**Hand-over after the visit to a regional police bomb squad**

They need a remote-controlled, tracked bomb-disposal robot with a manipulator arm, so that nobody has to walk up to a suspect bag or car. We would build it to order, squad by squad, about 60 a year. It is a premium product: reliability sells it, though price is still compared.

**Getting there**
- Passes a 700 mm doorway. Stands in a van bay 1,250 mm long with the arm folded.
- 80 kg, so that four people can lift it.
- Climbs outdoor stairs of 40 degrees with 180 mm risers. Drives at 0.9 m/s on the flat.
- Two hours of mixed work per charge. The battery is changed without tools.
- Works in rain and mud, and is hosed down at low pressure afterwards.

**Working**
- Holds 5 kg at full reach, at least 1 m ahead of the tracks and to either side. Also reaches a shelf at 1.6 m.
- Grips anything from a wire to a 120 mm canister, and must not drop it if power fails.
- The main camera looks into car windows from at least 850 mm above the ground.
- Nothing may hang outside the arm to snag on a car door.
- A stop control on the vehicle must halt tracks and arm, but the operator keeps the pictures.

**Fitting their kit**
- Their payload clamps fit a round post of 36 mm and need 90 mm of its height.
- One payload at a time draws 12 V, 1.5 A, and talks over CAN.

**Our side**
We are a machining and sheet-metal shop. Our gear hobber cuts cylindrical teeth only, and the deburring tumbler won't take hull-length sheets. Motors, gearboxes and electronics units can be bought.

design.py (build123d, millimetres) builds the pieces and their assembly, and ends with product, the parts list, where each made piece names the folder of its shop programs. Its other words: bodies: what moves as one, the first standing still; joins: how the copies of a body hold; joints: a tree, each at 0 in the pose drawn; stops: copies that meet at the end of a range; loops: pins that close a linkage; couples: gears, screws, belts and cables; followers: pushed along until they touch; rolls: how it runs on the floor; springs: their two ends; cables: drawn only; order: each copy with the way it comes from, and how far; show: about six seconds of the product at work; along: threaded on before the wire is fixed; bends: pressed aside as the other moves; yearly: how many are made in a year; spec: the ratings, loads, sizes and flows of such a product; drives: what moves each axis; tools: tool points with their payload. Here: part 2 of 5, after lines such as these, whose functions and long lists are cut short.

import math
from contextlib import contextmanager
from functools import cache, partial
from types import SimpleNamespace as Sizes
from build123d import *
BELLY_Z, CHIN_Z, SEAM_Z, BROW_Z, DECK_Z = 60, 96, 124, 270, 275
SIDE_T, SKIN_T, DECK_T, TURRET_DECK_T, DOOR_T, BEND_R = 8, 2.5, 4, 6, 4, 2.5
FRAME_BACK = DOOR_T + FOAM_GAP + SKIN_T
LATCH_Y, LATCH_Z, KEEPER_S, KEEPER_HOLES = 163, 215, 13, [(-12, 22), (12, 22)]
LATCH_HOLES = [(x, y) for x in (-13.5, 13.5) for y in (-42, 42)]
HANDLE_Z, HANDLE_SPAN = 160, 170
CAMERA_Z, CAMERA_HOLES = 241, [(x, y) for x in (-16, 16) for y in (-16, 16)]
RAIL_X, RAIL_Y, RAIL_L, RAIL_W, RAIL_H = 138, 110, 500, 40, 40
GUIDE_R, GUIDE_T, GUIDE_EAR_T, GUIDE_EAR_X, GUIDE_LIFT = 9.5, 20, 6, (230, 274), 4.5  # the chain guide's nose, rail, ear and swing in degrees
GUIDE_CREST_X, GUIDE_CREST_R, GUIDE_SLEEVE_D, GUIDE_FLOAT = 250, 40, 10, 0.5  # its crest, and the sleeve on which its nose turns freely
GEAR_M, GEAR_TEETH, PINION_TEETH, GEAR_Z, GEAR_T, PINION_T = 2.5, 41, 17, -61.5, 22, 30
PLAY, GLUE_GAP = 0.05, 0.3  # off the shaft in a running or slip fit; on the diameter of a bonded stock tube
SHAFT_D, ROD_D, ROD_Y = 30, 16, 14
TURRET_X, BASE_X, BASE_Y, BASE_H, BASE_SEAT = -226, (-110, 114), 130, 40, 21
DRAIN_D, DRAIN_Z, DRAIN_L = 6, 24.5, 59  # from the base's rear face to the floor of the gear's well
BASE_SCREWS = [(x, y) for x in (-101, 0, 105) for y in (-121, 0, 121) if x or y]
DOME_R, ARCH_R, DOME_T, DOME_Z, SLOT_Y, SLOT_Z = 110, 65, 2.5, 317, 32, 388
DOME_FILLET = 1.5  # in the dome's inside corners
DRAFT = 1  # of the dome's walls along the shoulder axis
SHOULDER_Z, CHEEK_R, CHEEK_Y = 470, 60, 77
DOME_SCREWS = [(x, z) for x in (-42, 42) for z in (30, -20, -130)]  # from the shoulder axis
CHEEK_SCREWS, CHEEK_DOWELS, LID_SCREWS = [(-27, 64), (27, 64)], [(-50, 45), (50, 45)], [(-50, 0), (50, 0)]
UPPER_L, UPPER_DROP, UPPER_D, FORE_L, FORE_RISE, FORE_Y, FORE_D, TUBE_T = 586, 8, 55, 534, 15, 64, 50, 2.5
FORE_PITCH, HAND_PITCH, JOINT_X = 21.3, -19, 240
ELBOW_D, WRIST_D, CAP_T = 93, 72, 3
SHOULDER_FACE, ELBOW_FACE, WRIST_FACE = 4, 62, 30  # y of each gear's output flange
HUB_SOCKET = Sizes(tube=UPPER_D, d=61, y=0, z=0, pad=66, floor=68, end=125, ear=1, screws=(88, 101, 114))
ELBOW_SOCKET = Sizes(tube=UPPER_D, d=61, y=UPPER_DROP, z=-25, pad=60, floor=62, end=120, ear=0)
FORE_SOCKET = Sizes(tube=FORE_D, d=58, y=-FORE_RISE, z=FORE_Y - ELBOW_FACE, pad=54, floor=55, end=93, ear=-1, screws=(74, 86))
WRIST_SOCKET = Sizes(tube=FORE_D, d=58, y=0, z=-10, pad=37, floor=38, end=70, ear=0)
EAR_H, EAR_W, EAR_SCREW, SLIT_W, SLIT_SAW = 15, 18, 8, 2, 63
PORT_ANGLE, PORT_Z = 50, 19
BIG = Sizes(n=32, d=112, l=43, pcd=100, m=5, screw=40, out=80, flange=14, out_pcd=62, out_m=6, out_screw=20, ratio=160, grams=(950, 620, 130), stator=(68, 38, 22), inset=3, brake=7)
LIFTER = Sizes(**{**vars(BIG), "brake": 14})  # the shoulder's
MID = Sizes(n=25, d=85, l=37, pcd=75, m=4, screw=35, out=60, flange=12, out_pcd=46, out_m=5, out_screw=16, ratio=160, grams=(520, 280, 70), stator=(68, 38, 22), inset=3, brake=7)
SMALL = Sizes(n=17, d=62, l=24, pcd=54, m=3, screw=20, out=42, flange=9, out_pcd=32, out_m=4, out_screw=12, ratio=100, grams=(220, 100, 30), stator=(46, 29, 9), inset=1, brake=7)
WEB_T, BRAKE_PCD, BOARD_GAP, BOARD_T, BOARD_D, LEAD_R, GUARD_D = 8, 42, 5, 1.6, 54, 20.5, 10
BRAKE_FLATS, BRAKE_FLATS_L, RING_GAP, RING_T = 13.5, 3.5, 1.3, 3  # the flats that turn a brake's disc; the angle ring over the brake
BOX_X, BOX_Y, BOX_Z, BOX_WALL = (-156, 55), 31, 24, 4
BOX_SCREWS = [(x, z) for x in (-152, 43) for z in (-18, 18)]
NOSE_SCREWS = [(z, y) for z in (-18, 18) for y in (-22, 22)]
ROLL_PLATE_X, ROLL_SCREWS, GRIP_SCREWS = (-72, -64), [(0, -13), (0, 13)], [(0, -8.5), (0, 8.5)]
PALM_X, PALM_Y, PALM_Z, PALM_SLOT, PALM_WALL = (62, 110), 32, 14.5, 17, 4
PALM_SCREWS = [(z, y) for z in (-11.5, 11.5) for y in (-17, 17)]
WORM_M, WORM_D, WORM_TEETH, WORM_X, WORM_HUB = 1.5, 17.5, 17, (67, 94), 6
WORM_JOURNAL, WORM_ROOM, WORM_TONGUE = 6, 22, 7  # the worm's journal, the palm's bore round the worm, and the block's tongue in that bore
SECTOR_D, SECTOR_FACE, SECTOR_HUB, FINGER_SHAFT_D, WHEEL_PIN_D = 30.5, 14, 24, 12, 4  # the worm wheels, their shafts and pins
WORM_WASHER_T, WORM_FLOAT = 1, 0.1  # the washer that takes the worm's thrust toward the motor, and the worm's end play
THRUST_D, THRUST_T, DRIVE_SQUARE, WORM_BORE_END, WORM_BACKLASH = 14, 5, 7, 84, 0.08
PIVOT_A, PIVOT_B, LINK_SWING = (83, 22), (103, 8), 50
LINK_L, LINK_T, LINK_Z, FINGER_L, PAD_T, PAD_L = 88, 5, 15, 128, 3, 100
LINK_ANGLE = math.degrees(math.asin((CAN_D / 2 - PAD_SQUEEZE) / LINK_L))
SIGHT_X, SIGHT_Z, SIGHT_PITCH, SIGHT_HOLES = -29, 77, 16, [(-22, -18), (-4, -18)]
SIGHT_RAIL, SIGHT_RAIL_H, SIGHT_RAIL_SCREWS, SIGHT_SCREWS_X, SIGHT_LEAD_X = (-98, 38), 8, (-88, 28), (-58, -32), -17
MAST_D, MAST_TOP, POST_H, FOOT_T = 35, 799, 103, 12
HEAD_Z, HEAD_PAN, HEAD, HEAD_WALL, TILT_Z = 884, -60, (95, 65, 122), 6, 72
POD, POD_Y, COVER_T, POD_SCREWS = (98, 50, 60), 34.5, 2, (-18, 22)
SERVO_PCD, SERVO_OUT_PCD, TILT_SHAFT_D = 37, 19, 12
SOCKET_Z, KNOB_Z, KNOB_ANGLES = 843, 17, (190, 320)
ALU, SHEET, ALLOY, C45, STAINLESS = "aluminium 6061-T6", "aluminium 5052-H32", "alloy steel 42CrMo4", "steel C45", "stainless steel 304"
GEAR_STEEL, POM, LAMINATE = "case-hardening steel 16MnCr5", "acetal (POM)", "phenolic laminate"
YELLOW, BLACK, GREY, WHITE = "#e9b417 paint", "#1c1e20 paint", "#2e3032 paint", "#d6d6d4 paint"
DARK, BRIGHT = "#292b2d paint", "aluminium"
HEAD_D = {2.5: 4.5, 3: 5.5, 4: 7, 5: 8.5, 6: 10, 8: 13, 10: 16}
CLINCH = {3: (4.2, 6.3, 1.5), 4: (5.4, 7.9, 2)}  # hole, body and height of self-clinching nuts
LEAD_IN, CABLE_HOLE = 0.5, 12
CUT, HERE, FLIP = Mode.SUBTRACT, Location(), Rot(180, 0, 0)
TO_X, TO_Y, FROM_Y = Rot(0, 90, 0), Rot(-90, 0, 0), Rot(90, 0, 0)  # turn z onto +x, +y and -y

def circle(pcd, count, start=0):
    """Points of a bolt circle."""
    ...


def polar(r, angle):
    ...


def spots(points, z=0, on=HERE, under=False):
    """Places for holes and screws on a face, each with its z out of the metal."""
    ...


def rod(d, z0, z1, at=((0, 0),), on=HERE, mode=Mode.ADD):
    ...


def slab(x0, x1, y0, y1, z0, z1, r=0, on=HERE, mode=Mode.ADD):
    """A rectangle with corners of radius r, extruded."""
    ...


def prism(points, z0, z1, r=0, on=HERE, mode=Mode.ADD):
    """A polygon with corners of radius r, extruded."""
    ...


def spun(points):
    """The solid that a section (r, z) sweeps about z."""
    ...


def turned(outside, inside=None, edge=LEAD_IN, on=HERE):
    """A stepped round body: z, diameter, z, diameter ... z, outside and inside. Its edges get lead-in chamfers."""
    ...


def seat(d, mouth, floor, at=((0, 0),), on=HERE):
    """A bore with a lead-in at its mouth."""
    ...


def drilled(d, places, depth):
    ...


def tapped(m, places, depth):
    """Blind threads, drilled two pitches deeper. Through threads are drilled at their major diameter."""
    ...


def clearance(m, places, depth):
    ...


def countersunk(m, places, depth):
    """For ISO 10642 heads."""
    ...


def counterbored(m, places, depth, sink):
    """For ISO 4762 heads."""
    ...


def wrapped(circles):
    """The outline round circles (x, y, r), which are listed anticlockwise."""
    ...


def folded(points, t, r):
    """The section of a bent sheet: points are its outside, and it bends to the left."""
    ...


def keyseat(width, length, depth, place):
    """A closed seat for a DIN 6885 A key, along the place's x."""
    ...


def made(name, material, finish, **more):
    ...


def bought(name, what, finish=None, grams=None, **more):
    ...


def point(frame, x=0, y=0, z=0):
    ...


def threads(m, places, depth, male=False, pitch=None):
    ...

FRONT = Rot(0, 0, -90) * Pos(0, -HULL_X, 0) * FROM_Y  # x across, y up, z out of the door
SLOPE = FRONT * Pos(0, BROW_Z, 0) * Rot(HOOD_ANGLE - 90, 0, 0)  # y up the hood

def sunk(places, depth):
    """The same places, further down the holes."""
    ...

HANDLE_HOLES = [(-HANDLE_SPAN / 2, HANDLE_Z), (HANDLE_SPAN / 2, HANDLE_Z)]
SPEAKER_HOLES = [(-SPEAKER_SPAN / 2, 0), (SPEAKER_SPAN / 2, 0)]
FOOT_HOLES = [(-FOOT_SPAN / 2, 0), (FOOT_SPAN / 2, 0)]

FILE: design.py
# ======== Joint drives: z = 0 is the gear's rear face, and its output looks toward +z

BRAKE_HOLES = circle(BRAKE_PCD, 3, 90)


def web_back(size):
    return -1 - size.stator[2] - WEB_T


def output_holes(size):
    return circle(size.out_pcd, 6, 30)


def drive_seat(size, mouth):
    """Pilot and threads for the gear, seats for stator and bearing, threads for the brake"""
    web = web_back(size)
    seat(size.d, mouth, 0)
    seat(size.stator[0] + 0.04, 0, web + WEB_T)
    seat(23.99, web + WEB_T, web + 2)  # M7
    rod(21, web, 0, mode=CUT)
    tapped(size.m, spots(circle(size.pcd, 6)), 2 * size.m + 1.5)
    drilled(3, spots(BRAKE_HOLES, web, under=True), WEB_T)
    drilled(4.5, spots([(0, -LEAD_R)], web, under=True), WEB_T)  # motor leads


def output_seat(size, mouth, on=HERE):
    """Room for the gear, a pilot for its flange on z = 0 and a way for the cable"""
    seat(size.d + 2, mouth, -1, on=on)
    rod(size.out, -1, 0, on=on, mode=CUT)
    rod(CABLE_HOLE, 0, WEB_T, on=on, mode=CUT)


def rotor_shaft(size):
    web, front = web_back(size), -1 - size.inset
    tail = web - size.brake
    turned((tail, 15.01, web + 7, 17.5, web + WEB_T + size.inset, 20 - PLAY, front, 23.02, 11), (tail, 11, 11), 0.3)
    for turn in (HERE, Rot(0, 0, 180)):
        slab(BRAKE_FLATS / 2, BRAKE_FLATS, -8, 8, tail, tail + BRAKE_FLATS_L, on=turn, mode=CUT)


@made("Rotor shaft", ALLOY, "steel")
def make_rotor_shaft():
    with BuildPart() as shaft:
        rotor_shaft(BIG)
    return shaft.part


@made("Shoulder rotor shaft", ALLOY, "steel")
def make_shoulder_rotor_shaft():
    with BuildPart() as shaft:
        rotor_shaft(LIFTER)
    return shaft.part


@made("Wrist rotor shaft", ALLOY, "steel")
def make_wrist_rotor_shaft():
    with BuildPart() as shaft:
        rotor_shaft(SMALL)
    return shaft.part


def guard_length(size, more=0):
    return size.l - 1 - web_back(size) + size.brake + BOARD_GAP + more


def tube(d, wall, length):
    turned((0, d, length), (0, d - 2 * wall, length), 0)


@made("Turret guard tube", LAMINATE, "brown plastic")
def make_turret_guard_tube():
    """Keeps the cable off the rotor, and brings the output's angle back to the board"""
    with BuildPart() as guard:
        tube(GUARD_D, 1, guard_length(BIG, 15))
    return guard.part


@made("Shoulder guard tube", LAMINATE, "brown plastic")
def make_shoulder_guard_tube():
    with BuildPart() as guard:
        tube(GUARD_D, 1, guard_length(LIFTER))
    return guard.part


@made("Elbow guard tube", LAMINATE, "brown plastic")
def make_elbow_guard_tube():
    with BuildPart() as guard:
        tube(GUARD_D, 1, guard_length(MID))
    return guard.part


@made("Wrist guard tube", LAMINATE, "brown plastic")
def make_wrist_guard_tube():
    with BuildPart() as guard:
        tube(GUARD_D, 1, guard_length(SMALL))
    return guard.part


@made("Joint board", "FR4", "green plastic")
def make_joint_board():
    """Motor bridge, brake switch, encoder inputs and CAN node of one joint"""
    with BuildPart() as board:
        tube(BOARD_D, BOARD_D / 2 - 6, BOARD_T)
        drilled(3.2, spots(BRAKE_HOLES, BOARD_T), BOARD_T)
    return board.part


# ======== Turret

TURRET_Z = DECK_Z + BASE_SEAT + BIG.l  # rear face of the turret's gear
PLATFORM_Z = TURRET_Z - web_back(BIG)
CHEEK_LEG = SHOULDER_Z - PLATFORM_Z


def both_sides(points):
    return [(x, s * y) for x, y in points for s in (-1, 1)]


@made("Turret base", ALU, BLACK)
def make_turret_base():
    with BuildPart() as base:
        slab(*BASE_X, -BASE_Y, BASE_Y, 0, BASE_H, 4)
        for x in BASE_X:  # four pockets between the ribs
            for s in (-1, 1):
                e, far = math.copysign(1, x), abs(x) - 4
                corners = [(7, 66), (32, 59), (59, 32), (66, 7), (far, 7), (far, BASE_Y - 26), (far - 22, BASE_Y - 4), (7, BASE_Y - 4)]
                prism([(e * u, s * v) for u, v in corners], 0, BASE_H - 3, 5.5, mode=CUT)
        output_seat(BIG, BASE_SEAT - BASE_H, Pos(0, 0, BASE_SEAT) * FLIP)
        rod(100, 0, BASE_SEAT - WEB_T, mode=CUT)
        clearance(BIG.out_m, spots(output_holes(BIG), BASE_SEAT), WEB_T)
        tapped(6, spots(BASE_SCREWS, under=True), 14)
        drilled(DRAIN_D, [Pos(BASE_X[1], 0, DRAIN_Z) * TO_X], DRAIN_L)
    return base.part


def dome_holes(rows):
    return [(x, -z) for x, z in DOME_SCREWS if (z > -CHEEK_LEG) == (rows == "cheek")]


@made("Turret body", ALU, BRIGHT)
def make_turret_body():
    """Hangs the turret's motor and gear under a platform for the cheeks; four wings take the dome"""
    web = web_back(BIG)
    with BuildPart() as body:
        with BuildSketch(Plane.XY.offset(web)) as tower:
            Circle(CHEEK_R - 1)
            with Locations(*[(x, 0) for x, _ in dome_holes("body")]):
                Rectangle(10, 2 * CHEEK_Y)
            fillet([v for v in tower.vertices() if 1 < abs(v.Y) < CHEEK_Y - 1], 5.5)
        extrude(amount=6 - web)
        slab(-CHEEK_R, CHEEK_R, -CHEEK_Y, CHEEK_Y, web, web + 10, 6)
        drive_seat(BIG, 6)
        counterbored(6, spots(both_sides(CHEEK_SCREWS), 6), 6 - web, -4 - web)
        drilled(5, spots(both_sides(CHEEK_DOWELS), web, under=True), 7)
        tapped(4, spots(LID_SCREWS, web, under=True), 9)
        tapped(4, [Pos(x, s * CHEEK_Y, TURRET_Z - SHOULDER_Z + y) * turn for x, y in dome_holes("body") for s, turn in ((1, TO_Y), (-1, FROM_Y))], 10)
    return body.part


def bell(wall):
    """Half of the dome, less a wall: an upright cylinder, cut to an arch round the shoulder that flares out at its foot."""
    flare, bottom = DOME_R - ARCH_R, DOME_Z - SHOULDER_Z - 2 * wall
    r, level, side = ARCH_R - wall, -ARCH_R - wall, DOME_R + 5
    with BuildPart(mode=Mode.PRIVATE) as solid:
        with BuildSketch(Plane.XZ.reverse()):
            with BuildLine(Plane.XY.rotated((0, 0, 180))):
                RadiusArc((0, r), (r, 0), r)
                Line((r, 0), (r, flare - ARCH_R))
                RadiusArc((r, flare - ARCH_R), (DOME_R, level), -flare - wall)
                mirror(about=Plane.YZ)
                Polyline((DOME_R, level), (side, level), (side, bottom), (-side, bottom), (-side, level), (-DOME_R, level))
            make_face()
        extrude(amount=side, taper=DRAFT)
        rod(2 * (DOME_R - wall) - 0.2, bottom - 1, ARCH_R + 1, mode=Mode.INTERSECT)
        if wall:
            barrel = solid.faces().filter_by(GeomType.CYLINDER)[0]
            fillet([e for e in barrel.edges() if (e @ 0.5).Y > 1 and (e @ 0.5).Z > level - 5], DOME_FILLET)
    return solid.part


@made("Turret lid", "PA12", "black plastic")
def make_turret_lid():
    """Lines the dome's slot beside the cheeks, and shuts its floor over the turret's board and slip ring"""
    floor, top, room = SLOT_Z - PLATFORM_Z, 34.5, Pos(0, 0, CHEEK_LEG) * bell(DOME_T + 0.3)
    with BuildPart() as lid:
        slab(-DOME_R, DOME_R, -SLOT_Y - 2, SLOT_Y + 2, floor - 2, CHEEK_LEG - 20)
        add(room + Rot(0, 0, 180) * room, mode=Mode.INTERSECT)
        slab(-DOME_R, DOME_R, -SLOT_Y, SLOT_Y, floor, CHEEK_LEG, mode=CUT)
        for s in (-1, 1):
            slab(-CHEEK_R - 0.5, CHEEK_R + 0.5, *sorted((s * (SLOT_Y - 0.5), s * DOME_R)), 0, CHEEK_LEG, mode=CUT)
        roof = [(CHEEK_R, 0), (CHEEK_R, floor), (CHEEK_R - 26, top)]
        prism(roof + [(-x, z) for x, z in reversed(roof)], 0.5 - SLOT_Y, SLOT_Y - 0.5, on=FROM_Y)
        slab(-32, 32, 2.5 - SLOT_Y, SLOT_Y - 2.5, 0, top - 2.5, 6, mode=CUT)
        slab(-6, 6, 0, SLOT_Y, 0, 29, mode=CUT)  # the cable leaves toward the shoulder
        counterbored(4, spots(LID_SCREWS, top), top, top - 8)
    return lid.part


def cheek(z0, z1):
    with BuildSketch(Plane.XY.offset(z0), mode=Mode.PRIVATE) as outline:
        Circle(CHEEK_R)
        Rectangle(2 * CHEEK_R, CHEEK_LEG, align=(Align.CENTER, Align.MIN))
    extrude(outline.sketch, z1 - z0)


def cheek_foot(height):
    """Threads and dowel holes under a cheek; height turns a distance from the arm's centre plane into z."""
    tapped(6, [Pos(x, CHEEK_LEG, height(y)) * TO_Y for x, y in CHEEK_SCREWS], 12)
    drilled(5, [Pos(x, CHEEK_LEG, height(y)) * TO_Y for x, y in CHEEK_DOWELS], 8)


@made("Drive cheek", ALU, DARK)
def make_drive_cheek():
    back = BIG.l - SHOULDER_FACE
    with BuildPart() as part:
        cheek(back - CHEEK_Y, back - SLOT_Y)
        drive_seat(BIG, back - SLOT_Y)
        seat(52, back - CHEEK_Y, web_back(BIG))  # the brake stands in it
        slab(-50, 50, 62, 82, back - CHEEK_Y, back - SLOT_Y, 8, mode=CUT)  # window for the cable
        tapped(4, spots(dome_holes("cheek"), back - CHEEK_Y, under=True), 10)
        cheek_foot(lambda y: back - y)
    return part.part


@made("Idle cheek", ALU, DARK)
def make_idle_cheek():
    with BuildPart() as part:
        cheek(SLOT_Y, SLOT_Y + 10)
        slab(-CHEEK_R, CHEEK_R, CHEEK_LEG - 18, CHEEK_LEG, SLOT_Y, CHEEK_Y)
        rod(14, SLOT_Y, CHEEK_Y, dome_holes("cheek"))
        seat(51.98, SLOT_Y, SLOT_Y + 7)  # 6808 bearing
        rod(48, SLOT_Y, CHEEK_Y, mode=CUT)
        tapped(4, spots(dome_holes("cheek"), CHEEK_Y), 10)
        cheek_foot(lambda y: y)
    return part.part


DOME_BOSS, DOME_WELL = 2.5, 8  # plastic under a screw's head, and the well round it


def dome_wells(d, y0):
    """A drafted cone on each screw's axis, from y0 out through the skin."""
    wide = d / 2 + (DOME_R - y0) * math.tan(math.radians(DRAFT))
    return [Solid.make_cone(d / 2, wide, DOME_R - y0).moved(TO_Y * Pos(x, -z, y0)) for x, z in DOME_SCREWS]


@made("Dome half", "ABS", GREY)
def make_dome_half():
    """Moulded along the shoulder's axis; the arm's slot is a notch in its rim."""
    skin, floor = bell(0), SLOT_Z - SHOULDER_Z
    with BuildPart() as dome:
        add(skin)
        add(bell(DOME_T), mode=CUT)
        add(dome_wells(DOME_WELL + 3.2, CHEEK_Y))
        add(skin, mode=Mode.INTERSECT)
        add(dome_wells(DOME_WELL, CHEEK_Y + DOME_BOSS), mode=CUT)
        clearance(4, spots([(x, -z) for x, z in DOME_SCREWS], CHEEK_Y + DOME_BOSS, TO_Y), DOME_BOSS)
        rise = SLOT_Y * math.tan(math.radians(DRAFT))
        prism([(0, floor - rise), (SLOT_Y, floor), (SLOT_Y, ARCH_R + 1), (0, ARCH_R + 1)], -DOME_R, DOME_R, on=Location(Plane.YZ), mode=CUT)
    return dome.part


# ======== Arm

def socket_axis(socket):
    return Pos(0, socket.y, socket.z) * Location(Plane.YZ)


def ear_screws(socket):
    return spots([(x, socket.y + socket.ear * (socket.tube / 2 + EAR_SCREW)) for x in socket.screws], socket.z + EAR_W / 2)


def slit_path(socket):
    """Where the slitting saw's centre starts and ends."""
    y = socket.y + socket.ear * (socket.tube / 2 - 2 + SLIT_SAW / 2)
    return (socket.end + SLIT_SAW / 2 + 2, y), (socket.screws[0] + 2, y)


def drum(d, z0, z1, socket):
    """A joint's barrel, blended into a pad from which the tube's socket rises; a clamp has an ear on a web, and a slit."""
    half, axis = socket.d / 2 + 1, socket_axis(socket)
    with BuildSketch(Plane.XY.offset(z0), mode=Mode.PRIVATE) as outline:
        Circle(d / 2)
        with Locations((socket.pad / 2, socket.y)):
            Rectangle(socket.pad, 2 * half)
        fillet([v for v in outline.vertices() if 1 < v.X < socket.pad - 0.1 and abs(abs(v.Y - socket.y) - half) < 0.01], 10.5)
    extrude(outline.sketch, z1 - z0)
    for reach, span in ((EAR_H - 5.5, (z0, z1)), (EAR_H, (socket.z - EAR_W / 2, socket.z + EAR_W / 2))) if socket.ear else ():
        x, y = socket.pad, socket.y + socket.ear * (socket.tube / 2 + reach)
        tangent = polar(d / 2, math.degrees(math.atan2(y, x) + socket.ear * math.acos(d / 2 / math.hypot(x, y))))
        prism([(0, 0), tangent, (x, y), (x, 0)][::-socket.ear], *span)
    with BuildSketch(Plane(axis).offset(socket.pad), mode=Mode.PRIVATE) as section:
        Circle(socket.d / 2)
        if socket.ear:
            with Locations((socket.ear * (socket.tube / 2 + EAR_H) / 2, 0)):
                Rectangle(socket.tube / 2 + EAR_H, EAR_W)
            fillet([v for v in section.vertices() if abs(v.Y) > 1 and abs(v.X) < socket.d / 2], 8.5)
    extrude(section.sketch, socket.end - socket.pad)
    seat(socket.tube + (0 if socket.ear else GLUE_GAP), socket.end, socket.floor, on=axis)
    if socket.ear:
        with BuildSketch(Plane.XY.offset(socket.z), mode=Mode.PRIVATE) as slit:
            SlotArc(Edge.make_line(*slit_path(socket)), SLIT_SAW)
        extrude(slit.sketch, SLIT_W / 2, both=True, mode=CUT)
        counterbored(4, sunk(ear_screws(socket), -12), 12 + EAR_W / 2, 13)
        drilled(4, sunk(ear_screws(socket), EAR_W / 2), 20)


def cable_way(socket, z, d, to_x):
    """From the socket's floor into the barrel"""
    drilled(d, [Pos(socket.floor, socket.y, z) * TO_X], socket.floor - to_x)


HUB_WAY, ELBOW_WAY, FORE_WAY, WRIST_WAY = 18.5, -39.5, 16, -26  # z of these ways
ELBOW_CAP = Sizes(d=ELBOW_D, bore=80, pcd=86.5, m=3)
WRIST_CAP = Sizes(d=WRIST_D, bore=62, pcd=67, m=2.5)
ELBOW_BACK, FORE_BACK, WRIST_BACK = -58, 33, -40


def cap_holes(cap):
    return circle(cap.pcd, 3, 60)


@made("Shoulder hub", ALU, YELLOW)
def make_shoulder_hub():
    half = SLOT_Y - 1
    with BuildPart() as hub:
        drum(2 * CHEEK_R + 4, -half, half, HUB_SOCKET)
        rod(44, half, SLOT_Y)
        turned((SLOT_Y - 1, 40.01, SLOT_Y + 7))  # journal of the second bearing
        output_seat(BIG, -half - SHOULDER_FACE, Pos(0, 0, SHOULDER_FACE))
        seat(32, SLOT_Y + 7, SHOULDER_FACE + 4)
        floor = SHOULDER_FACE + WEB_T
        add(spun([(22, floor), (57, floor), (57, half), (22, half)]), mode=CUT)
        clearance(BIG.out_m, spots(output_holes(BIG), floor), WEB_T)
        cable_way(HUB_SOCKET, HUB_WAY, 12, 12)
    return hub.part


@made("Elbow housing", ALU, YELLOW)
def make_elbow_housing():
    with BuildPart() as housing:
        drum(ELBOW_D, ELBOW_BACK, 8, ELBOW_SOCKET)
        drive_seat(MID, 8)
        seat(ELBOW_CAP.bore, ELBOW_BACK, web_back(MID))
        tapped(ELBOW_CAP.m, spots(cap_holes(ELBOW_CAP), ELBOW_BACK, under=True), 6.5)
        cable_way(ELBOW_SOCKET, ELBOW_WAY, 12, 34)
    return housing.part


PORT = Rot(0, 0, PORT_ANGLE) * Pos(ELBOW_D / 2, 0, PORT_Z) * TO_X


@made("Forearm housing", ALU, YELLOW)
def make_forearm_housing():
    with BuildPart() as housing:
        drum(ELBOW_D, -28, FORE_BACK, FORE_SOCKET)
        output_seat(MID, -28)
        seat(ELBOW_CAP.bore, FORE_BACK, WEB_T)
        clearance(MID.out_m, spots(output_holes(MID), WEB_T), WEB_T)
        tapped(ELBOW_CAP.m, spots(cap_holes(ELBOW_CAP), FORE_BACK), 6.5)
        cable_way(FORE_SOCKET, FORE_WAY, 12, 30)
        drilled(16, [PORT], 9)  # M16 x 1 for the tool socket
    return housing.part


@made("Wrist housing", ALU, YELLOW)
def make_wrist_housing():
    with BuildPart() as housing:
        drum(WRIST_D, WRIST_BACK, SMALL.l - 2, WRIST_SOCKET)
        drive_seat(SMALL, SMALL.l - 2)
        seat(WRIST_CAP.bore, WRIST_BACK, web_back(SMALL))
        tapped(WRIST_CAP.m, spots(cap_holes(WRIST_CAP), WRIST_BACK, under=True), 6.5)
        cable_way(WRIST_SOCKET, WRIST_WAY, 10, 28)
    return housing.part


def cap(size):
    """A disc whose spigot carries an O-ring of 1.5 cord."""
    spigot = size.bore - 0.2
    turned((-4.5, spigot, -3.2, size.bore - 2.4, -1.1, spigot, 0, size.d, CAP_T), (-4.5, size.bore - 6, 0, 0, CAP_T), 0.3)
    clearance(size.m, spots(cap_holes(size), CAP_T), CAP_T)


@made("Elbow cap", ALU, YELLOW)
def make_elbow_cap():
    with BuildPart() as part:
        cap(ELBOW_CAP)
    return part.part


@made("Wrist cap", ALU, YELLOW)
def make_wrist_cap():
    with BuildPart() as part:
        cap(WRIST_CAP)
    return part.part


@made("Upper arm tube", ALU, BLACK)
def make_upper_arm_tube():
    with BuildPart() as part:
        tube(UPPER_D, TUBE_T, UPPER_L - HUB_SOCKET.floor - ELBOW_SOCKET.floor)
    return part.part


LOCK_SPAN = 16


def lock_screws(z, r):
    return [Rot(0, 0, a) * Pos(r, 0, z) * TO_X for a in (0, 180)]


@made("Forearm tube", ALU, BLACK)
def make_forearm_tube():
    length = JOINT_X - FORE_SOCKET.floor
    with BuildPart() as part:
        tube(FORE_D, TUBE_T, length)
        clearance(4, lock_screws(length - LOCK_SPAN / 2, FORE_D / 2), 4)
    return part.part


RING_LEAD, RING_LEAD_ANGLE = 2.5, 15  # lead-in for the sleeve's O-ring


@made("Extension tube", ALU, BLACK)
def make_extension_tube():
    """The edges of the lead-in, and those of the screw holes inside, are blended smooth: the O-ring passes them."""
    r = FORE_D / 2 - TUBE_T
    with BuildPart() as part:
        tube(FORE_D, TUBE_T, FORE_L - WRIST_SOCKET.floor - JOINT_X)
        add(spun([(0, 0), (r + RING_LEAD * math.tan(math.radians(RING_LEAD_ANGLE)), 0), (r, RING_LEAD), (0, RING_LEAD)]), mode=CUT)
        clearance(4, lock_screws(LOCK_SPAN / 2, FORE_D / 2), 4)
    return part.part


SLEEVE_GROOVE = (34, 36.7)  # for an O-ring of 2 cord


@made("Tube sleeve", ALU, BRIGHT)
def make_tube_sleeve():
    """Joins the two lengths of the forearm from inside: bonded in the first, sealed in the second"""
    bore = FORE_D - 2 * TUBE_T
    d = bore - GLUE_GAP
    with BuildPart() as sleeve:
        turned((-40, d, SLEEVE_GROOVE[0], bore - 3.2, SLEEVE_GROOVE[1], d - 0.4, 40), (-40, 36, -15, 24, 15, 36, 40), 0.3)
        tapped(4, lock_screws(-LOCK_SPAN / 2, d / 2) + lock_screws(LOCK_SPAN / 2, d / 2), 7)
    return sleeve.part


LOCK_H, LOCK_HOLES = 8, [(0, -LOCK_SPAN / 2), (0, LOCK_SPAN / 2)]


@made("Tube lock", ALU, BRIGHT)
def make_tube_lock():
    """A saddle across the forearm's seam."""
    with BuildPart() as lock:
        slab(-8, 8, FORE_D / 2 - 3, FORE_D / 2 + LOCK_H, -15, 15, 1)
        rod(FORE_D, -15, 15, mode=CUT)
        clearance(4, spots(LOCK_HOLES, FORE_D / 2 + LOCK_H, on=TO_Y), LOCK_H + 1)
    return lock.part


# ======== Hand

HAND_COVER = Pos(0, -BOX_Y, 0) * FROM_Y
ROLL_PLATE_SCREWS = [Pos(sum(ROLL_PLATE_X) / 2, y, 0) * turn * Pos(0, 0, BOX_Z) for y in (-10, 10) for turn in (HERE, FLIP)]


@made("Hand box", ALU, YELLOW)
def make_hand_box():
    with BuildPart() as box:
        slab(*BOX_X, -BOX_Z, BOX_Z, COVER_T - BOX_Y, BOX_Y, 3, on=TO_Y)
        slab(BOX_X[0] + 8, 37, BOX_WALL - BOX_Z, BOX_Z - BOX_WALL, -BOX_Y, WRIST_FACE - 6, 7.5, on=TO_Y, mode=CUT)
        rod(SMALL.out, WRIST_FACE, BOX_Y, on=TO_Y, mode=CUT)
        drilled(CABLE_HOLE, spots([(0, 0)], BOX_Y, on=TO_Y), 7)
        clearance(SMALL.out_m, spots(output_holes(SMALL), BOX_Y, on=TO_Y), 7)
        seat(42, BOX_X[1], BOX_X[1] - 14, on=TO_X)  # two 6806 bearings
        rod(38, 28, BOX_X[1], on=TO_X, mode=CUT)
        tapped(3, spots(NOSE_SCREWS, BOX_X[1], on=TO_X), 6.5)
        tapped(2.5, spots(BOX_SCREWS, -COVER_T, on=HAND_COVER), 5)
        countersunk(3, ROLL_PLATE_SCREWS, BOX_WALL)
        drilled(4, spots([(x, 0) for x in SIGHT_RAIL_SCREWS], BOX_Z), BOX_WALL)
        drilled(CABLE_HOLE, spots([(SIGHT_LEAD_X, 0)], BOX_Z), BOX_WALL)
    return box.part


@made("Hand cover", SHEET, YELLOW)
def make_hand_cover():
    with BuildPart() as cover:
        slab(*BOX_X, -BOX_Z, BOX_Z, -COVER_T, 0, 3)
        clearance(2.5, spots(BOX_SCREWS), COVER_T)
    return cover.part


@made("Nose plate", SHEET, DARK)
def make_nose_plate():
    """Holds the roll bearings in."""
    with BuildPart() as plate:
        slab(1 - BOX_Z, BOX_Z - 1, 3 - BOX_Y, BOX_Y - 3, 0, SKIN_T, 3)
        drilled(38, spots([(0, 0)], SKIN_T), SKIN_T)
        countersunk(3, spots(NOSE_SCREWS, SKIN_T), SKIN_T)
    return plate.part


@made("Roll plate", ALU, BRIGHT)
def make_roll_plate():
    """Carries the roll gearmotor and the slip ring"""
    half = BOX_Z - BOX_WALL
    with BuildPart() as plate:
        slab(-half, half, -17, 17, *ROLL_PLATE_X, 2)
        seat(16, *ROLL_PLATE_X)
        clearance(3, spots(ROLL_SCREWS, ROLL_PLATE_X[1]), 8)
        tapped(3, [TO_X.inverse() * p for p in sunk(ROLL_PLATE_SCREWS, BOX_WALL)], 7)
    return plate.part


SPINDLE_SCREW, SPINDLE_LEAD = Pos(0, -8, -46) * FROM_Y, (-10.5, 0)


@made("Roll spindle", "aluminium 7075-T6", DARK)
def make_roll_spindle():
    """Hollow for the grip gearmotor and its brake"""
    nose, rings = BOX_X[1], BOX_X[1] - 14
    with BuildPart() as spindle:
        turned((-63, 12, -51, 16, -34, 29.8, rings - 1.5, 29, rings, 30.01, nose, 32, PALM_X[0] - 3.5, 50, PALM_X[0]), (-63, 6, -40, 0, -28, 25, PALM_X[0]), 0.2)
        countersunk(3, spots(PALM_SCREWS, PALM_X[0] - 3.5, under=True), 3.5)
        drilled(3.4, spots([SPINDLE_LEAD], -34, under=True), 6)
        drilled(5, [SPINDLE_SCREW], 7)
    return spindle.part


WORM_BLOCK_SCREW = [(PIVOT_B[0], 0)]


@made("Palm", ALU, DARK)
def make_palm():
    """A fork whose two plates carry the pivots, with worm and wheels between them."""
    (x0, x1), a, b = PALM_X, PIVOT_A, PIVOT_B
    with BuildPart() as palm:
        with BuildSketch() as outline:
            Polygon((x0, -PALM_Y), (a[0] + 6, -PALM_Y), (x1, -b[1] - 5), (x1, b[1] + 5), (a[0] + 6, PALM_Y), (x0, PALM_Y), align=None)
            fillet(outline.vertices().filter_by_position(Axis.X, x0 + 1, x1 + 1), 6)
        extrude(amount=PALM_Z, both=True)
        slab(x0 + PALM_WALL, x1, -PALM_Y, PALM_Y, -PALM_SLOT / 2, PALM_SLOT / 2, mode=CUT)
        rod(WORM_ROOM, x0 + PALM_WALL, x1, on=TO_X, mode=CUT)
        drilled(FINGER_SHAFT_D + 0.03, spots(both_sides([a]), PALM_Z), 2 * PALM_Z)
        drilled(5.03, spots(both_sides([b]), PALM_Z), 2 * PALM_Z)
        drilled(8, spots([(0, 0)], x0 + PALM_WALL, on=TO_X), PALM_WALL)
        countersunk(3, spots(GRIP_SCREWS, x0 + PALM_WALL, on=TO_X), PALM_WALL)
        tapped(3, spots(PALM_SCREWS, x0, on=TO_X, under=True), 7.5)
        countersunk(3, spots(WORM_BLOCK_SCREW, PALM_Z), PALM_Z)
    return palm.part


@made("Worm block", "phosphor bronze", "bronze")
def make_worm_block():
    """Carries the worm's journal, and hands its thrust to the idler pins; a tongue under its screw reaches the palm's bore"""
    half, x0, x1 = PALM_SLOT / 2 - PLAY, WORM_X[1] + THRUST_T, PALM_X[1] - 1
    with BuildPart() as block:
        rod(WORM_ROOM - 2 * PLAY, x0, x1, on=TO_X)
        slab(x0, x1 - 2, -WORM_TONGUE / 2, WORM_TONGUE / 2, 0, WORM_ROOM, mode=Mode.INTERSECT)
        slab(x0, x1, -PIVOT_B[1] - 5, PIVOT_B[1] + 5, -half, half, 2)
        drilled(5.03, spots(both_sides([PIVOT_B]), half), 2 * half)
        seat(WORM_JOURNAL + 0.03, x0, x1, on=TO_X)
        drilled(3, spots(WORM_BLOCK_SCREW, WORM_ROOM / 2), WORM_ROOM / 2)
    return block.part


WORM_LEAD, WORM_ROOT, WORM_OUT = math.pi * WORM_M, WORM_D / 2 - 1.25 * WORM_M, WORM_D / 2 + WORM_M
WORM_GAP = WORM_LEAD / 2 + WORM_BACKLASH - 2.5 * WORM_M * math.tan(math.radians(20))  # width of the groove's floor
SECTOR_R, SECTOR_TURN = WORM_M * WORM_TEETH / 2, LINK_ANGLE - LINK_SWING / 2  # the wheels' pitch radius, and their angle from the middle of the swing
WORM_START = PIVOT_A[0] + SECTOR_R * math.radians(SECTOR_TURN) - 3.25 * WORM_LEAD  # where the groove starts on +x, three turns before a tooth of the near wheel
WORM_CHAMFER = 3  # the thread runs out blunt at both ends
WORM_SCREW = Pos(5.5, 0, WORM_X[0] + 2.5) * TO_X

@made("Worm", ALLOY, "steel")
def make_worm():
    """One start, right-handed, self-locking; it runs in EP grease"""
    flank = (WORM_OUT + 0.3 - WORM_ROOT) * math.tan(math.radians(20))
    section = [(WORM_ROOT, 0, -WORM_GAP / 2), (WORM_OUT + 0.3, 0, -WORM_GAP / 2 - flank), (WORM_OUT + 0.3, 0, WORM_GAP / 2 + flank), (WORM_ROOT, 0, WORM_GAP / 2)]
    groove = Solid.sweep(Face(Wire.make_polygon(section)), Wire([Edge.make_helix(WORM_LEAD, WORM_LEAD, WORM_ROOT)]), is_frenet=True)
    with BuildPart() as worm:
        heel, tip = WORM_X[0] + WORM_FLOAT, PALM_X[1] - 2
        turned((heel, 11, WORM_X[0] + WORM_HUB, 2 * WORM_OUT, WORM_X[1], WORM_JOURNAL - 0.01, tip), (heel, 5, WORM_BORE_END, 0, tip), 0, on=Rot(0, 0, 45))
        chamfer([e for e in worm.edges().filter_by(GeomType.CIRCLE) if e.radius > WORM_ROOT], WORM_CHAMFER)
        for k in range(6):
            add(groove.moved(Pos(0, 0, WORM_START + k * WORM_LEAD)), mode=CUT)
        drilled(3, [WORM_SCREW], 4)
    return worm.part


WHEEL_PIN = Pos(SECTOR_HUB / 2, 0) * TO_X  # through the wheel's hub and the finger shaft
WHEEL_PIN_HOLE = WHEEL_PIN_D - 0.02  # a press fit in the hub
PIN_TURN = Rot(0, 0, -LINK_SWING / 2)  # from the drive link to that pin
SQUARE_CHAMFER = 2  # from the shaft's diameter; it leads the squares' corners into the links


def tooth_gap(z):
    """The gap on -y of a worm wheel, z off its middle: what the worm's thread, with a rounded tip for clearance, sweeps as the two roll."""
    angle, crest, nose = math.radians(20), WORM_OUT + 0.25 * WORM_M, 0.38 * WORM_M
    floor = PIVOT_A[1] - math.sqrt(crest**2 - z**2)
    def swept(r, turn, side):
        across = PIVOT_A[1] - r * math.cos(turn)
        out = math.hypot(across, z)
        rise = max(1 - (crest - out) / nose, math.sin(angle))
        rounding = nose * (1 - math.cos(math.asin(min(rise, 1)) - angle)) / math.cos(angle)
        half = WORM_LEAD / 4 + WORM_BACKLASH / 2 + (WORM_D / 2 - out) * math.tan(angle) - rounding
        return turn + (half + side * WORM_M / 2 * math.atan2(z, across) - r * math.sin(turn)) / SECTOR_R
    def flank(side):
        radii = [floor + (SECTOR_D / 2 + 0.5 - floor) * (k / 10)**2 for k in range(1, 11)]
        return [polar(r, side * math.degrees(max(swept(r, math.acos(floor / r) * k / 50, side) for k in range(-50, 51))) - 90) for r in radii]
    points = [Vector(*p, z) for p in (*flank(-1)[::-1], *flank(1))]
    return Wire([Edge.make_spline(points, parameters=list(range(len(points)))), Edge.make_line(points[-1], points[0])])


@made("Worm wheel", "bronze CuAl10", "bronze")
def make_worm_wheel():
    """A throated sector of CW307G bar. Its teeth stand a quarter pitch off its middle, so that turned over it fits the worm's other side"""
    half, hub = PALM_SLOT / 2 - 0.15, SECTOR_HUB / 2
    gap = Solid.make_loft([tooth_gap((SECTOR_FACE / 2 + 0.2) * k / 6) for k in range(-6, 7)])
    with BuildPart() as wheel:
        with BuildSketch():
            Rectangle(SECTOR_HUB, SECTOR_D, align=(Align.CENTER, Align.MAX))
            Circle(SECTOR_D / 2, mode=Mode.INTERSECT)
            Circle(hub)
        extrude(amount=SECTOR_FACE / 2, both=True)
        add(Solid.make_torus(PIVOT_A[1], WORM_D / 2 - WORM_M), mode=CUT)
        add([gap.moved(Rot(0, 0, (k + 0.25) * 360 / WORM_TEETH)) for k in range(-3, 3)], mode=CUT)
        rod(FINGER_SHAFT_D + 6, -half, half)
        seat(FINGER_SHAFT_D + 0.03, half, -half)
        seat(FINGER_SHAFT_D + 0.03, -half, half)
        drilled(WHEEL_PIN_HOLE, [WHEEL_PIN], SECTOR_HUB)
    return wheel.part


@made("Finger shaft", "stainless steel 420", "stainless steel")
def make_finger_shaft():
    """Pinned to the worm wheel; its square ends turn the drive links."""
    end, flat = LINK_Z + LINK_T, DRIVE_SQUARE / 2 + 0.02
    with BuildPart() as shaft:
        turned((-end, FINGER_SHAFT_D, end), edge=SQUARE_CHAMFER)
        for turn in (HERE, FLIP):
            with BuildSketch(Plane(turn * Pos(0, 0, LINK_Z))):
                Circle(FINGER_SHAFT_D / 2 + 1)
                Rectangle(2 * flat, 2 * flat, mode=CUT)
            extrude(amount=LINK_T, mode=CUT)
        drilled(WHEEL_PIN_D, [PIN_TURN * WHEEL_PIN], SECTOR_HUB)
    return shaft.part


def link(root):
    extrude(wrapped([(0, 0, root / 2), (LINK_L, 0, 5.5)]), LINK_T, dir=(0, 0, 1))
    drilled(4.97, spots([(LINK_L, 0)], LINK_T), LINK_T)


@made("Drive link", ALU, "#70767a paint")
def make_drive_link():
    with BuildPart() as part:
        link(16)
        slab(-DRIVE_SQUARE / 2, DRIVE_SQUARE / 2, -DRIVE_SQUARE / 2, DRIVE_SQUARE / 2, 0, LINK_T, mode=CUT)
    return part.part


@made("Idler link", ALU, "#70767a paint")
def make_idler_link():
    with BuildPart() as part:
        link(11)
        drilled(4.97, spots([(0, 0)], LINK_T), LINK_T)
    return part.part


KNUCKLE = (PIVOT_B[0] - PIVOT_A[0], PIVOT_B[1] - PIVOT_A[1])  # the finger's second pin, from its first
FINGER_FACE = PAD_T - PIVOT_A[1]


@made("Finger", ALU, GREY)
def make_finger():
    with BuildPart() as finger:
        prism([(-7, 7), (-7, -7), (12, FINGER_FACE), (FINGER_L, FINGER_FACE), (FINGER_L, FINGER_FACE + 8), (40, FINGER_FACE + 9), (12, 7)], -PALM_Z, PALM_Z)
        fillet(finger.edges().filter_by(Axis.Z).filter_by_position(Axis.X, -8, 50), 6)
        fillet(finger.edges().filter_by(Axis.Z).group_by(Axis.X)[-1], 2)
        drilled(5.03, spots([(0, 0), KNUCKLE], PALM_Z), 2 * PALM_Z)
    return finger.part


@made("Finger pad", "rubber NBR", "black rubber")
def make_finger_pad():
    with BuildPart() as pad:
        slab(-PAD_L / 2, PAD_L / 2, 1 - PALM_Z, PALM_Z - 1, 0, PAD_T, 3)
    return pad.part


@made("Sight rail", ALU, DARK)
def make_sight_rail():
    with BuildPart() as rail:
        slab(*SIGHT_RAIL, -10.6, 10.6, 0, SIGHT_RAIL_H, 8)
        countersunk(4, spots([(x, 0) for x in SIGHT_RAIL_SCREWS], SIGHT_RAIL_H), SIGHT_RAIL_H)
        drilled(4, spots([(x, 0) for x in SIGHT_SCREWS_X], SIGHT_RAIL_H), SIGHT_RAIL_H)
        drilled(CABLE_HOLE, spots([(SIGHT_LEAD_X, 0)], SIGHT_RAIL_H), SIGHT_RAIL_H)
    return rail.part


SIGHT = Pos(SIGHT_X, 0, SIGHT_Z - BOX_Z - SIGHT_RAIL_H) * Rot(0, SIGHT_PITCH, 0)  # the camera, from the top of the rail
SIGHT_SCREWS = [Pos(x, 0, z) * turn * Pos(0, 0, 23) for turn in (TO_Y, FROM_Y) for x, z in SIGHT_HOLES]
BRACKET_H = 39
BRACKET_LINE = [(-25, BRACKET_H), (-25, 0), (25, 0), (25, BRACKET_H)]


@made("Sight bracket", SHEET, WHITE)
def make_sight_bracket():
    x0, x1 = SIGHT_SCREWS_X[0] - 8, SIGHT_SCREWS_X[1] + 6
    with BuildPart() as bracket:
        extrude(Plane.YZ.offset(x0) * folded(BRACKET_LINE, COVER_T, COVER_T), x1 - x0, dir=(1, 0, 0))
        prism([(x0 + 9, BRACKET_H), (x1, BRACKET_H - 7), (x1, BRACKET_H)], -26, 26, on=FROM_Y, mode=CUT)
        clearance(4, spots([(x, 0) for x in SIGHT_SCREWS_X], COVER_T), COVER_T)
        clearance(3, [SIGHT * p for p in sunk(SIGHT_SCREWS, -COVER_T)], COVER_T)
    return bracket.part


@made("Lead sleeve", ALU, DARK)
def make_lead_sleeve():
    """Covers the grip camera's lead, from the rail to just below the slanting camera"""
    with BuildPart() as sleeve:
        turned((-SIGHT_RAIL_H, CABLE_HOLE - 2 * PLAY, 0, 14, 22), (-SIGHT_RAIL_H, 9, 22), 0.3)
        slab(-35, 35, -23, 23, -23.3, 23, on=Pos(-SIGHT_LEAD_X, 0) * SIGHT, mode=CUT)
    return sleeve.part


# ======== Mast and camera head

MAST_BORE = MAST_D - 2 * TUBE_T
MAST_FOOT_Z = DECK_Z + RAIL_H + FOOT_T


@made("Mast foot", ALU, DARK)
def make_mast_foot():
    with BuildPart() as foot:
        slab(-31, 31, -RAIL_W / 2, RAIL_W / 2, 0, FOOT_T, 4)
        turned((FOOT_T - 1, MAST_BORE - GLUE_GAP, FOOT_T + 36))
        rod(22, 0, FOOT_T + 36, mode=CUT)
        clearance(5, spots(FOOT_HOLES, FOOT_T), FOOT_T)
    return foot.part


@made("Mast tube", ALU, BLACK)
def make_mast_tube():
    with BuildPart() as part:
        tube(MAST_D, TUBE_T, MAST_TOP - MAST_FOOT_Z)
    return part.part


@made("Tool post", ALU, BLACK)
def make_tool_post():
    """A stub on the near rail, on which payloads are clamped."""
    with BuildPart() as part:
        turned((0, MAST_D + 1, POST_H), (0, MAST_BORE, 60, 0, POST_H))
    return part.part


@made("Mast neck", ALU, BRIGHT)
def make_mast_neck():
    top = SOCKET_Z - MAST_TOP
    with BuildPart() as neck:
        turned((-28, MAST_BORE - GLUE_GAP, 0, MAST_D, 3, 22, top - 10, 45, top, 26 - 2 * PLAY, top + 25), (-28, 12, top + 25))
    return neck.part


SOCKET_H = HEAD_Z - 2 - SOCKET_Z
SERVO_HOLES, SERVO_OUT_HOLES = circle(SERVO_PCD, 4, 45), circle(SERVO_OUT_PCD, 3, 90)
KNOBS = [Rot(0, 0, a) * Pos(22.5, 0, z) * TO_X for a, z in zip(KNOB_ANGLES, (KNOB_Z + 2, KNOB_Z - 8))]


@made("Head socket", ALU, "#85878a paint")
def make_head_socket():
    """Lifts off the mast with the head when its two hand screws are undone."""
    with BuildPart() as socket:
        turned((0, 45, SOCKET_H), (0, 26, SOCKET_H - 8, 12, SOCKET_H))
        clearance(3, spots(SERVO_OUT_HOLES, SOCKET_H), 8)
        drilled(6, KNOBS, 11)
    return socket.part


def corner_screws(length, height):
    return [(x * (length / 2 - 4.5), z * (height / 2 - 4.5)) for x in (-1, 1) for z in (-1, 1)]


def servo_port(face):
    """Opening and screws for a servo actuator behind a wall"""
    drilled(29, [face], HEAD_WALL)
    countersunk(3, spots(SERVO_HOLES, on=face), HEAD_WALL)


HEAD_SIDE = Pos(0, -HEAD[1] / 2, HEAD[2] / 2) * FROM_Y
PAN_FACE, TILT_FACE = FLIP, Pos(0, HEAD[1] / 2, TILT_Z) * TO_Y


@made("Head case", ALU, WHITE)
def make_head_case():
    x, z = HEAD[0] / 2, HEAD[2] / 2
    with BuildPart() as case:
        slab(-x, x, -z, z, -HEAD[1], -COVER_T, 3, on=HEAD_SIDE)
        slab(4 - x, x - 4, HEAD_WALL - z, z - 4, HEAD_WALL - HEAD[1], 0, 12, on=HEAD_SIDE, mode=CUT)
        tapped(2.5, spots(corner_screws(HEAD[0], HEAD[2]), -COVER_T, on=HEAD_SIDE), 7)
        servo_port(PAN_FACE)
        servo_port(TILT_FACE)
    return case.part


def cover(length, height):
    slab(1 - length / 2, length / 2 - 1, 1 - height / 2, height / 2 - 1, -COVER_T, 0, 2)
    clearance(2.5, spots(corner_screws(length, height)), COVER_T)


@made("Head cover", SHEET, "#2b2927 paint")
def make_head_cover():
    with BuildPart() as part:
        cover(HEAD[0], HEAD[2])
        drilled(14, spots([(0, TILT_Z - HEAD[2] / 2)]), COVER_T)
    return part.part


TILT_SHAFT_Y, TILT_BORE, TILT_SLOT_Y, TILT_SLOT = (-POD_Y - HEAD_WALL, POD_Y - 1), 9, -18, (5.5, 14)
TILT_SLOT_AT = Pos(TILT_SHAFT_D / 2, 0, TILT_SLOT_Y) * TO_X


@made("Tilt shaft", STAINLESS, "stainless steel")
def make_tilt_shaft():
    """Carries the lamp pod; the cable enters it by a slot"""
    with BuildPart() as shaft:
        turned((TILT_SHAFT_Y[0], TILT_SHAFT_D, TILT_SHAFT_Y[1]), (TILT_SHAFT_Y[0], TILT_BORE, TILT_SHAFT_Y[1]), 0.3)
        keyseat(*TILT_SLOT, 4, TILT_SLOT_AT)
    return shaft.part


POD_MID = 29  # of the unit inside, from the pod's inner face
LENSES = {"Zoom camera": [(0, 31)], "Lamp": [(-11, 15), (11, 15)]}


def pod_screws(down):
    return [Pos(x, 0, POD_MID) * (TO_Y if down > 0 else FROM_Y) * Pos(0, 0, POD[2] / 2) for x in POD_SCREWS]


def pod(unit, down):
    """A box that is open toward +z and looks along +x."""
    x, y, depth = POD[0] / 2, POD[2] / 2, POD[1]
    slab(-x, x, -y, y, 0, depth, 4)
    slab(4 - x, x - 4, 4 - y, y - 4, HEAD_WALL, depth, 11, mode=CUT)
    tapped(2.5, spots(corner_screws(POD[0], POD[2]), depth), 7)
    countersunk(3, pod_screws(down), 4)
    for at, d in LENSES[unit]:
        drilled(d, [Pos(x, at, POD_MID) * TO_X], 8)


@made("Camera pod", ALU, WHITE)
def make_camera_pod():
    with BuildPart() as part:
        pod("Zoom camera", 1)
        drilled(CABLE_HOLE, spots([(0, 0)], HEAD_WALL), HEAD_WALL)
        clearance(3, spots(SERVO_OUT_HOLES, HEAD_WALL), HEAD_WALL)
    return part.part


LAMP_SCREW = Pos(0, -TILT_SHAFT_D / 2 - 6, HEAD_WALL / 2) * FROM_Y  # from below


@made("Lamp pod", ALU, WHITE)
def make_lamp_pod():
    with BuildPart() as part:
        pod("Lamp", -1)
        seat(TILT_SHAFT_D + 0.03, 0, HEAD_WALL)
        drilled(3, [LAMP_SCREW], 8)
        drilled(3.5, [LAMP_SCREW * FLIP], POD[2] / 2)
    return part.part


@made("Pod cover", SHEET, "#2b2927 paint")
def make_pod_cover():
    with BuildPart() as part:
        cover(POD[0], POD[2])
    return part.part


# ======== Standard parts

SCREW_KINDS = {"Cap": "ISO4762", "Button": "ISO7380", "Countersunk": "ISO10642", "Set": "ISO4026"}
KEY_AF = {2.5: 2, 3: 2.5, 4: 3, 5: 4, 6: 5, 8: 6, 10: 8}
BUTTON_HEAD = {2.5: (4.7, 1.4), 3: (5.7, 1.65), 4: (7.6, 2.2), 5: (9.5, 2.75), 6: (10.5, 3.3), 8: (14, 4.4)}
BEARINGS = {608: (8, 22, 7), 6005: (25, 47, 12), 6802: (15, 24, 5), 6903: (17, 30, 7), 6806: (30, 42, 7), 6808: (40, 52, 7)}


def hexagon(af, z0, z1, mode=Mode.ADD):
    prism(circle(af / math.cos(math.pi / 6), 6), z0, z1, mode=mode)


@cache
def make_screw(kind, m, length):
    r, (across, high) = m / 2, BUTTON_HEAD.get(m, (0, 0))
    head = {"Cap": [(r, 0), (HEAD_D[m] / 2, 0), (HEAD_D[m] / 2, 0.9 * m), (0.45 * HEAD_D[m], m)],
            "Button": [(r, 0), (across / 2, 0), (across / 2, 0.15 * high), (0.4 * across, 0.65 * high), (0.22 * across, high)],
            "Countersunk": [(r, -0.62 * m), (1.12 * m, 0)], "Set": [(r, 0)]}[kind]
    top = head[-1][1]
    with BuildPart() as screw:
        add(spun([(0, -length), (0.8 * r, -length), (r, 0.1 * m - length), *head, (0, top)]))
        hexagon(KEY_AF[m] if kind == "Cap" else m / 2 if kind == "Set" else 0.62 * m, top - 0.4 * m, top, CUT)
    return screw.part


@cache
def make_ring(bore, outside, width):
    with BuildPart() as ring:
        turned((0, outside, width), (0, bore, width), 0)
    return ring.part


@cache
def make_dowel(d, length):
    with BuildPart() as dowel:
        turned((0, d, length), edge=0.1 * d)
    return dowel.part


@bought("Diamond pin", "hardened diamond locating pin 5 x 14, shank 5 m6, head 4.98", "steel", material="bearing steel 100Cr6")
def make_diamond_pin():
    """Its head bears on two lands at +y and -y, and is relieved toward x"""
    with BuildPart() as pin:
        turned((0, 5, 7, 4.98, 14))
        for turn in (HERE, Rot(0, 0, 180)):
            prism([(0.2, -3), (3, -3), (3, 3), (0.2, 3), (2, 0)], 7, 14, on=turn, mode=CUT)
    return pin.part


@cache
def make_key(width, height, length):
    with BuildPart() as key:
        with BuildSketch():
            SlotOverall(length, width)
        extrude(amount=height)
    return key.part


@cache
def make_o_ring(bore, cord):
    with BuildPart() as ring:
        Torus((bore + cord) / 2, cord / 2)
    return ring.part


@cache
def make_clinch_nut(m):
    hole, body, height = CLINCH[m]
    with BuildPart() as nut:
        turned((-1.4, hole + 0.04, 0, body, height), (-1.4, m, height), 0)
    return nut.part


def standard(name, what, make, *sizes, finish=None, grams=None, **more):
    bought(name, what, finish, grams, **more)(partial(make, *sizes))
    return name


def bush(bore, outside, length):
    size = f"{bore}x{outside}x{length}"
    return standard(f"Bush {size}", f"bronze plain bush {size}", make_ring, bore, outside, length, finish="bronze", material="phosphor bronze")


def seal(bore, outside):
    return standard(f"Shaft seal {bore}x{outside}", f"NBR shaft seal {bore}x{outside}x7", make_ring, bore - PLAY, outside, 7, finish="black rubber", grams=9, material="rubber NBR")


def spacer(length):
    return standard(f"Spacer {length}", f"brass spacer 3.2x5.5x{length}", make_ring, 3.2, 5.5, length, finish="brass", material="brass C360")


def clinch_nut(m):
    return standard(f"Clinch nut M{m}", f"stainless self-clinching nut M{m}", make_clinch_nut, m, finish="stainless steel", material=STAINLESS, threads=threads(m, spots([(0, 0)], CLINCH[m][2]), CLINCH[m][2] + 1.4))


def o_ring(bore, cord):
    return standard(f"O-ring {bore}x{cord}", f"ORING {bore}x{cord}", make_o_ring, bore, cord)


def dowel(d, length):
    return standard(f"Dowel {d}x{length}", f"ISO2338 {d}x{length}", make_dowel, d, length)


def key(width, height, length):
    return standard(f"Key {width}x{length}", f"parallel key DIN 6885 A {width}x{height}x{length}", make_key, width, height, length, finish="steel", material=C45)


standard("Washer M10", "ISO7089 M10", make_ring, 10.5, 20, 2)
standard("Wide washer M6", "washer ISO 7093 M6", make_ring, 6.4, 18, 1.6, finish="steel")
standard("Wide washer M3", "washer ISO 7093 M3", make_ring, 3.2, 9, 0.8, finish="steel")
standard("Lip spacer", "aluminium spacer 5.3x10x4.5", make_ring, 5.3, 10, FRAME_BACK - DOOR_T, finish=BRIGHT, material=ALU)
standard("Wheel pin", f"hardened dowel pin ISO 8734 {WHEEL_PIN_D}x{SECTOR_HUB}", make_dowel, WHEEL_PIN_D, SECTOR_HUB, finish="steel", material="bearing steel 100Cr6")
standard("Guide sleeve", "steel spacer 6.4x10x20", make_ring, 6.4, GUIDE_SLEEVE_D, GUIDE_T, finish="steel")
standard("Heavy washer M6", "heavy washer DIN 6340 M6", make_ring, 6.4, 17, 3, finish="blackened steel")
standard("Heavy washer M8", "heavy washer DIN 6340 M8", make_ring, 8.4, 23, 4, finish="blackened steel")
standard("Snap ring", "snap ring SW30, without lugs", make_ring, 29, 33.6, 1.5, finish="blackened steel", material="spring steel", flexible=True)
standard("Keyless bushing", "keyless locking bushing 30x55", make_ring, SHAFT_D - PLAY - 0.03, 55.03, GEAR_T, finish="steel", grams=270)
THRUST_BEARING = "thrust ball bearing F6-14M, 6x14x5"
standard("Thrust bearing race", THRUST_BEARING, make_ring, WORM_JOURNAL, THRUST_D, THRUST_T - 1, finish="steel", grams=2.4)
standard("Thrust bearing washer", THRUST_BEARING, make_ring, WORM_JOURNAL + 0.2, THRUST_D, 1, finish="steel", grams=1)
standard("Worm washer", "bronze thrust washer 5x10x1", make_ring, 5.1, 10, WORM_WASHER_T, finish="bronze", material="phosphor bronze")
standard("Output angle ring", "magnetic encoder ring 16x10x3, two poles", make_ring, GUARD_D + 0.04, 16, RING_T, finish="dark grey plastic", grams=3)


@bought("Nut M10", "ISO7040 M10")
def make_nut():
    with BuildPart() as nut:
        hexagon(16, 0, 8.4)
        rod(14.5, 8.4, 11.4)
        rod(10, 0, 11.4, mode=CUT)
    return nut.part


@bought("Thumb screw", "knurled thumb screw DIN 464 M4x10", "stainless steel", material=STAINLESS, threads=threads(4, [HERE], 10, True))
def make_thumb_screw():
    with BuildPart() as screw:
        turned((-10, 4, 0, 8, 6, 16, 9.5), edge=0.3)
    return screw.part


@bought("Tapping screw", "TAPPING 2.9x9.5")
def make_tapping_screw():
    with BuildPart() as screw:
        add(spun([(0, -9.5), (0.3, -9.5), (1.45, -7.2), (1.45, 0), (2.75, 0), (2.75, 1.4), (1.8, 2.4), (0, 2.4)]))
    return screw.part


def make_cable_bush(wall, hole):
    with BuildPart() as part:
        turned((-wall, hole + 0.04, 0, hole + 1.2, 0.8), (-wall, hole - 2, 0.8), 0)
    return part.part


def cable_bush(wall=SKIN_T, hole=CABLE_HOLE):
    return standard(f"Cable bush {hole}x{wall}", f"nylon cable bush {hole} x {wall}", make_cable_bush, wall, hole, finish="black plastic", material="PA6")


@bought("Slot grommet", "oblong nylon grommet 5.5 x 14", "black plastic", material="PA6")
def make_slot_grommet():
    width, length = TILT_SLOT
    with BuildPart() as grommet:
        with BuildSketch():
            SlotOverall(length + 0.04, width + 0.04)
            SlotOverall(length - 0.8, width - 0.8, mode=CUT)
        extrude(amount=-2.6)
    return grommet.part


@bought("Shaft plug", "flush tube plug 18", "black plastic", material="HDPE")
def make_shaft_plug():
    with BuildPart() as plug:
        turned((-12, 18.04, 0), (-12, 15, -2, 0, 0), 0.3)
    return plug.part


@bought("Panel nut", "panel nut M16x1", "steel", threads=threads(16, spots([(0, 0)], 3), 3, pitch=1))
def make_panel_nut():
    with BuildPart() as nut:
        hexagon(19, 0, 3)
        rod(16, 0, 3, mode=CUT)
    return nut.part


# ======== Bought units

def panel_thread(length):
    return threads(16, [HERE], length, True, 1)


@bought("Stop button", "emergency stop button 16 mm, two break contacts 60 V 2 A", "#e02a24 plastic", 30, threads=panel_thread(14))
def make_stop_button():
    with BuildPart() as button:
        turned((-14, 16, 0, 28, 9, 23, 20, 29, 32), edge=2)
        rod(14, -28, -14)
    return button.part


@bought("Main switch", "sealed latching push switch 16 mm, 42 V 5 A", "black plastic", 25, threads=panel_thread(14))
def make_main_switch():
    with BuildPart() as switch:
        turned((-14, 16, 0, 22, 3, 14, 6))
        rod(14, -28, -14)
    return switch.part


@bought("Payload socket", "sealed payload socket 16 mm with cap, 12 V 1.5 A and CAN", "black plastic", 20, threads=panel_thread(14))
def make_payload_socket():
    with BuildPart() as socket:
        turned((-14, 16, 0, 22, 3, 16, 6))
    return socket.part


@bought("Charge socket", "sealed charging socket 16 mm with screw cap, 60 V 10 A", "chrome", 60, threads=panel_thread(16))
def make_charge_socket():
    with BuildPart() as socket:
        turned((-16, 16, 0, 22, 12, 26, 28, 9, 42), edge=1)
    return socket.part


@bought("Tool socket", "sealed tool socket 16 mm, 36 V 1 A and CAN", "black plastic", 12, threads=panel_thread(8))
def make_tool_socket():
    with BuildPart() as socket:
        turned((-8, 16, 0, 19, 1.5), (-8, 0, -5, 13, 1.5), 0.3)
    return socket.part


@bought("Hull camera", "sealed colour camera with LED ring, 12 V 3 W", "#6f7478 paint", 70)
def make_hull_camera():
    with BuildPart() as camera:
        slab(-21.5, 21.5, -21.5, 21.5, 0, 4, 2)
        rod(30, -26, 0)
        rod(22, 4, 7)
        rod(16, 1, 7, mode=CUT)
        clearance(3, spots(CAMERA_HOLES, 4), 4)
    return camera.part


@bought("Speaker", "sealed loudspeaker 8 ohm 5 W", "black plastic", 160, threads=threads(3, spots(SPEAKER_HOLES), 7))
def make_speaker():
    with BuildPart() as speaker:
        slab(-88, 88, -20, 20, -22, 0, 8)
        slab(-72, 72, -19.5, 12, -3, 0, 4, mode=CUT)
        drilled(3, spots(SPEAKER_HOLES), 7)
    return speaker.part


HANDLE_FEET = spots([(x, 0) for x, _ in HANDLE_HOLES], under=True)


@bought("Handle", "bow handle 10 x 170, M5", "chrome", 110, threads=threads(5, HANDLE_FEET, 12))
def make_handle():
    half = HANDLE_SPAN / 2
    with BuildPart() as handle:
        with BuildLine(Plane.XZ) as bow:
            FilletPolyline((-half, 0), (-half, 30), (half, 30), (half, 0), radius=9)
        with BuildSketch():
            with Locations((-half, 0)):
                Circle(5)
        sweep(path=bow.line)
        drilled(5, HANDLE_FEET, 12)
    return handle.part


@bought("Latch", "stainless toggle latch with adjustable hook and safety catch, 1 kN", "stainless steel", 140, material=STAINLESS)
def make_latch():
    def on_hood(s, n):
        return tuple(point((FRONT * Pos(0, LATCH_Z)).inverse() * SLOPE, 0, s, n)[1:])
    across, s = Location(Plane.YZ), KEEPER_S + PLAY
    hook = [on_hood(*p) for p in ((6, 5.2), (s, 5.2), (s, 2.2), (s + 3, 2.2), (s + 3, 8.2))]
    with BuildPart() as latch:
        slab(-18, 18, -50, 50, 0, 3, 4)
        prism([(46, 3), (58, 3), *hook, (60, 7), (46, 7)], -17, 17, on=across)
        for x in (-9, 6):
            prism([(-46, 2), (48, 2), (48, 19), (-46, 17)], x, x + 3, on=across)
        slab(-8, 8, -68, 50, 16, 22, 6)
        rod(7, -12, 12, [(-30, 10), (34, 11)], on=across)
        rod(4, -30, 34, [(-12, -10), (12, -10)], on=TO_Y)
        clearance(3, spots(LATCH_HOLES, 3), 3)
    return latch.part


@bought("Latch keeper", "stainless keeper for a toggle latch", "stainless steel", material=STAINLESS)
def make_latch_keeper():
    with BuildPart() as keeper:
        slab(-17, 17, KEEPER_S - 4, KEEPER_S + 14, 0, 2, 2)
        slab(-15, 15, KEEPER_S - 4, KEEPER_S, 0, 5)
        clearance(3, spots(KEEPER_HOLES, 2), 2)
    return keeper.part


ANTENNA_THREAD = threads(10, [HERE], 12, True, 1)


@bought("Long antenna", "whip antenna 720 with loading coil, 50 ohm, M10x1", "black plastic", 150, threads=ANTENNA_THREAD)
def make_long_antenna():
    with BuildPart() as antenna:
        add(spun([(0, -12), (5, -12), (5, 0), (9, 0), (9, 4), (14, 4), (11, 64), (8.5, 66), (7.5, 126), (2.2, 148), (2, 370), (5, 374), (5, 428), (2, 432), (1.8, 700), (3.2, 702), (3.2, 718), (0, 720)]))
    return antenna.part
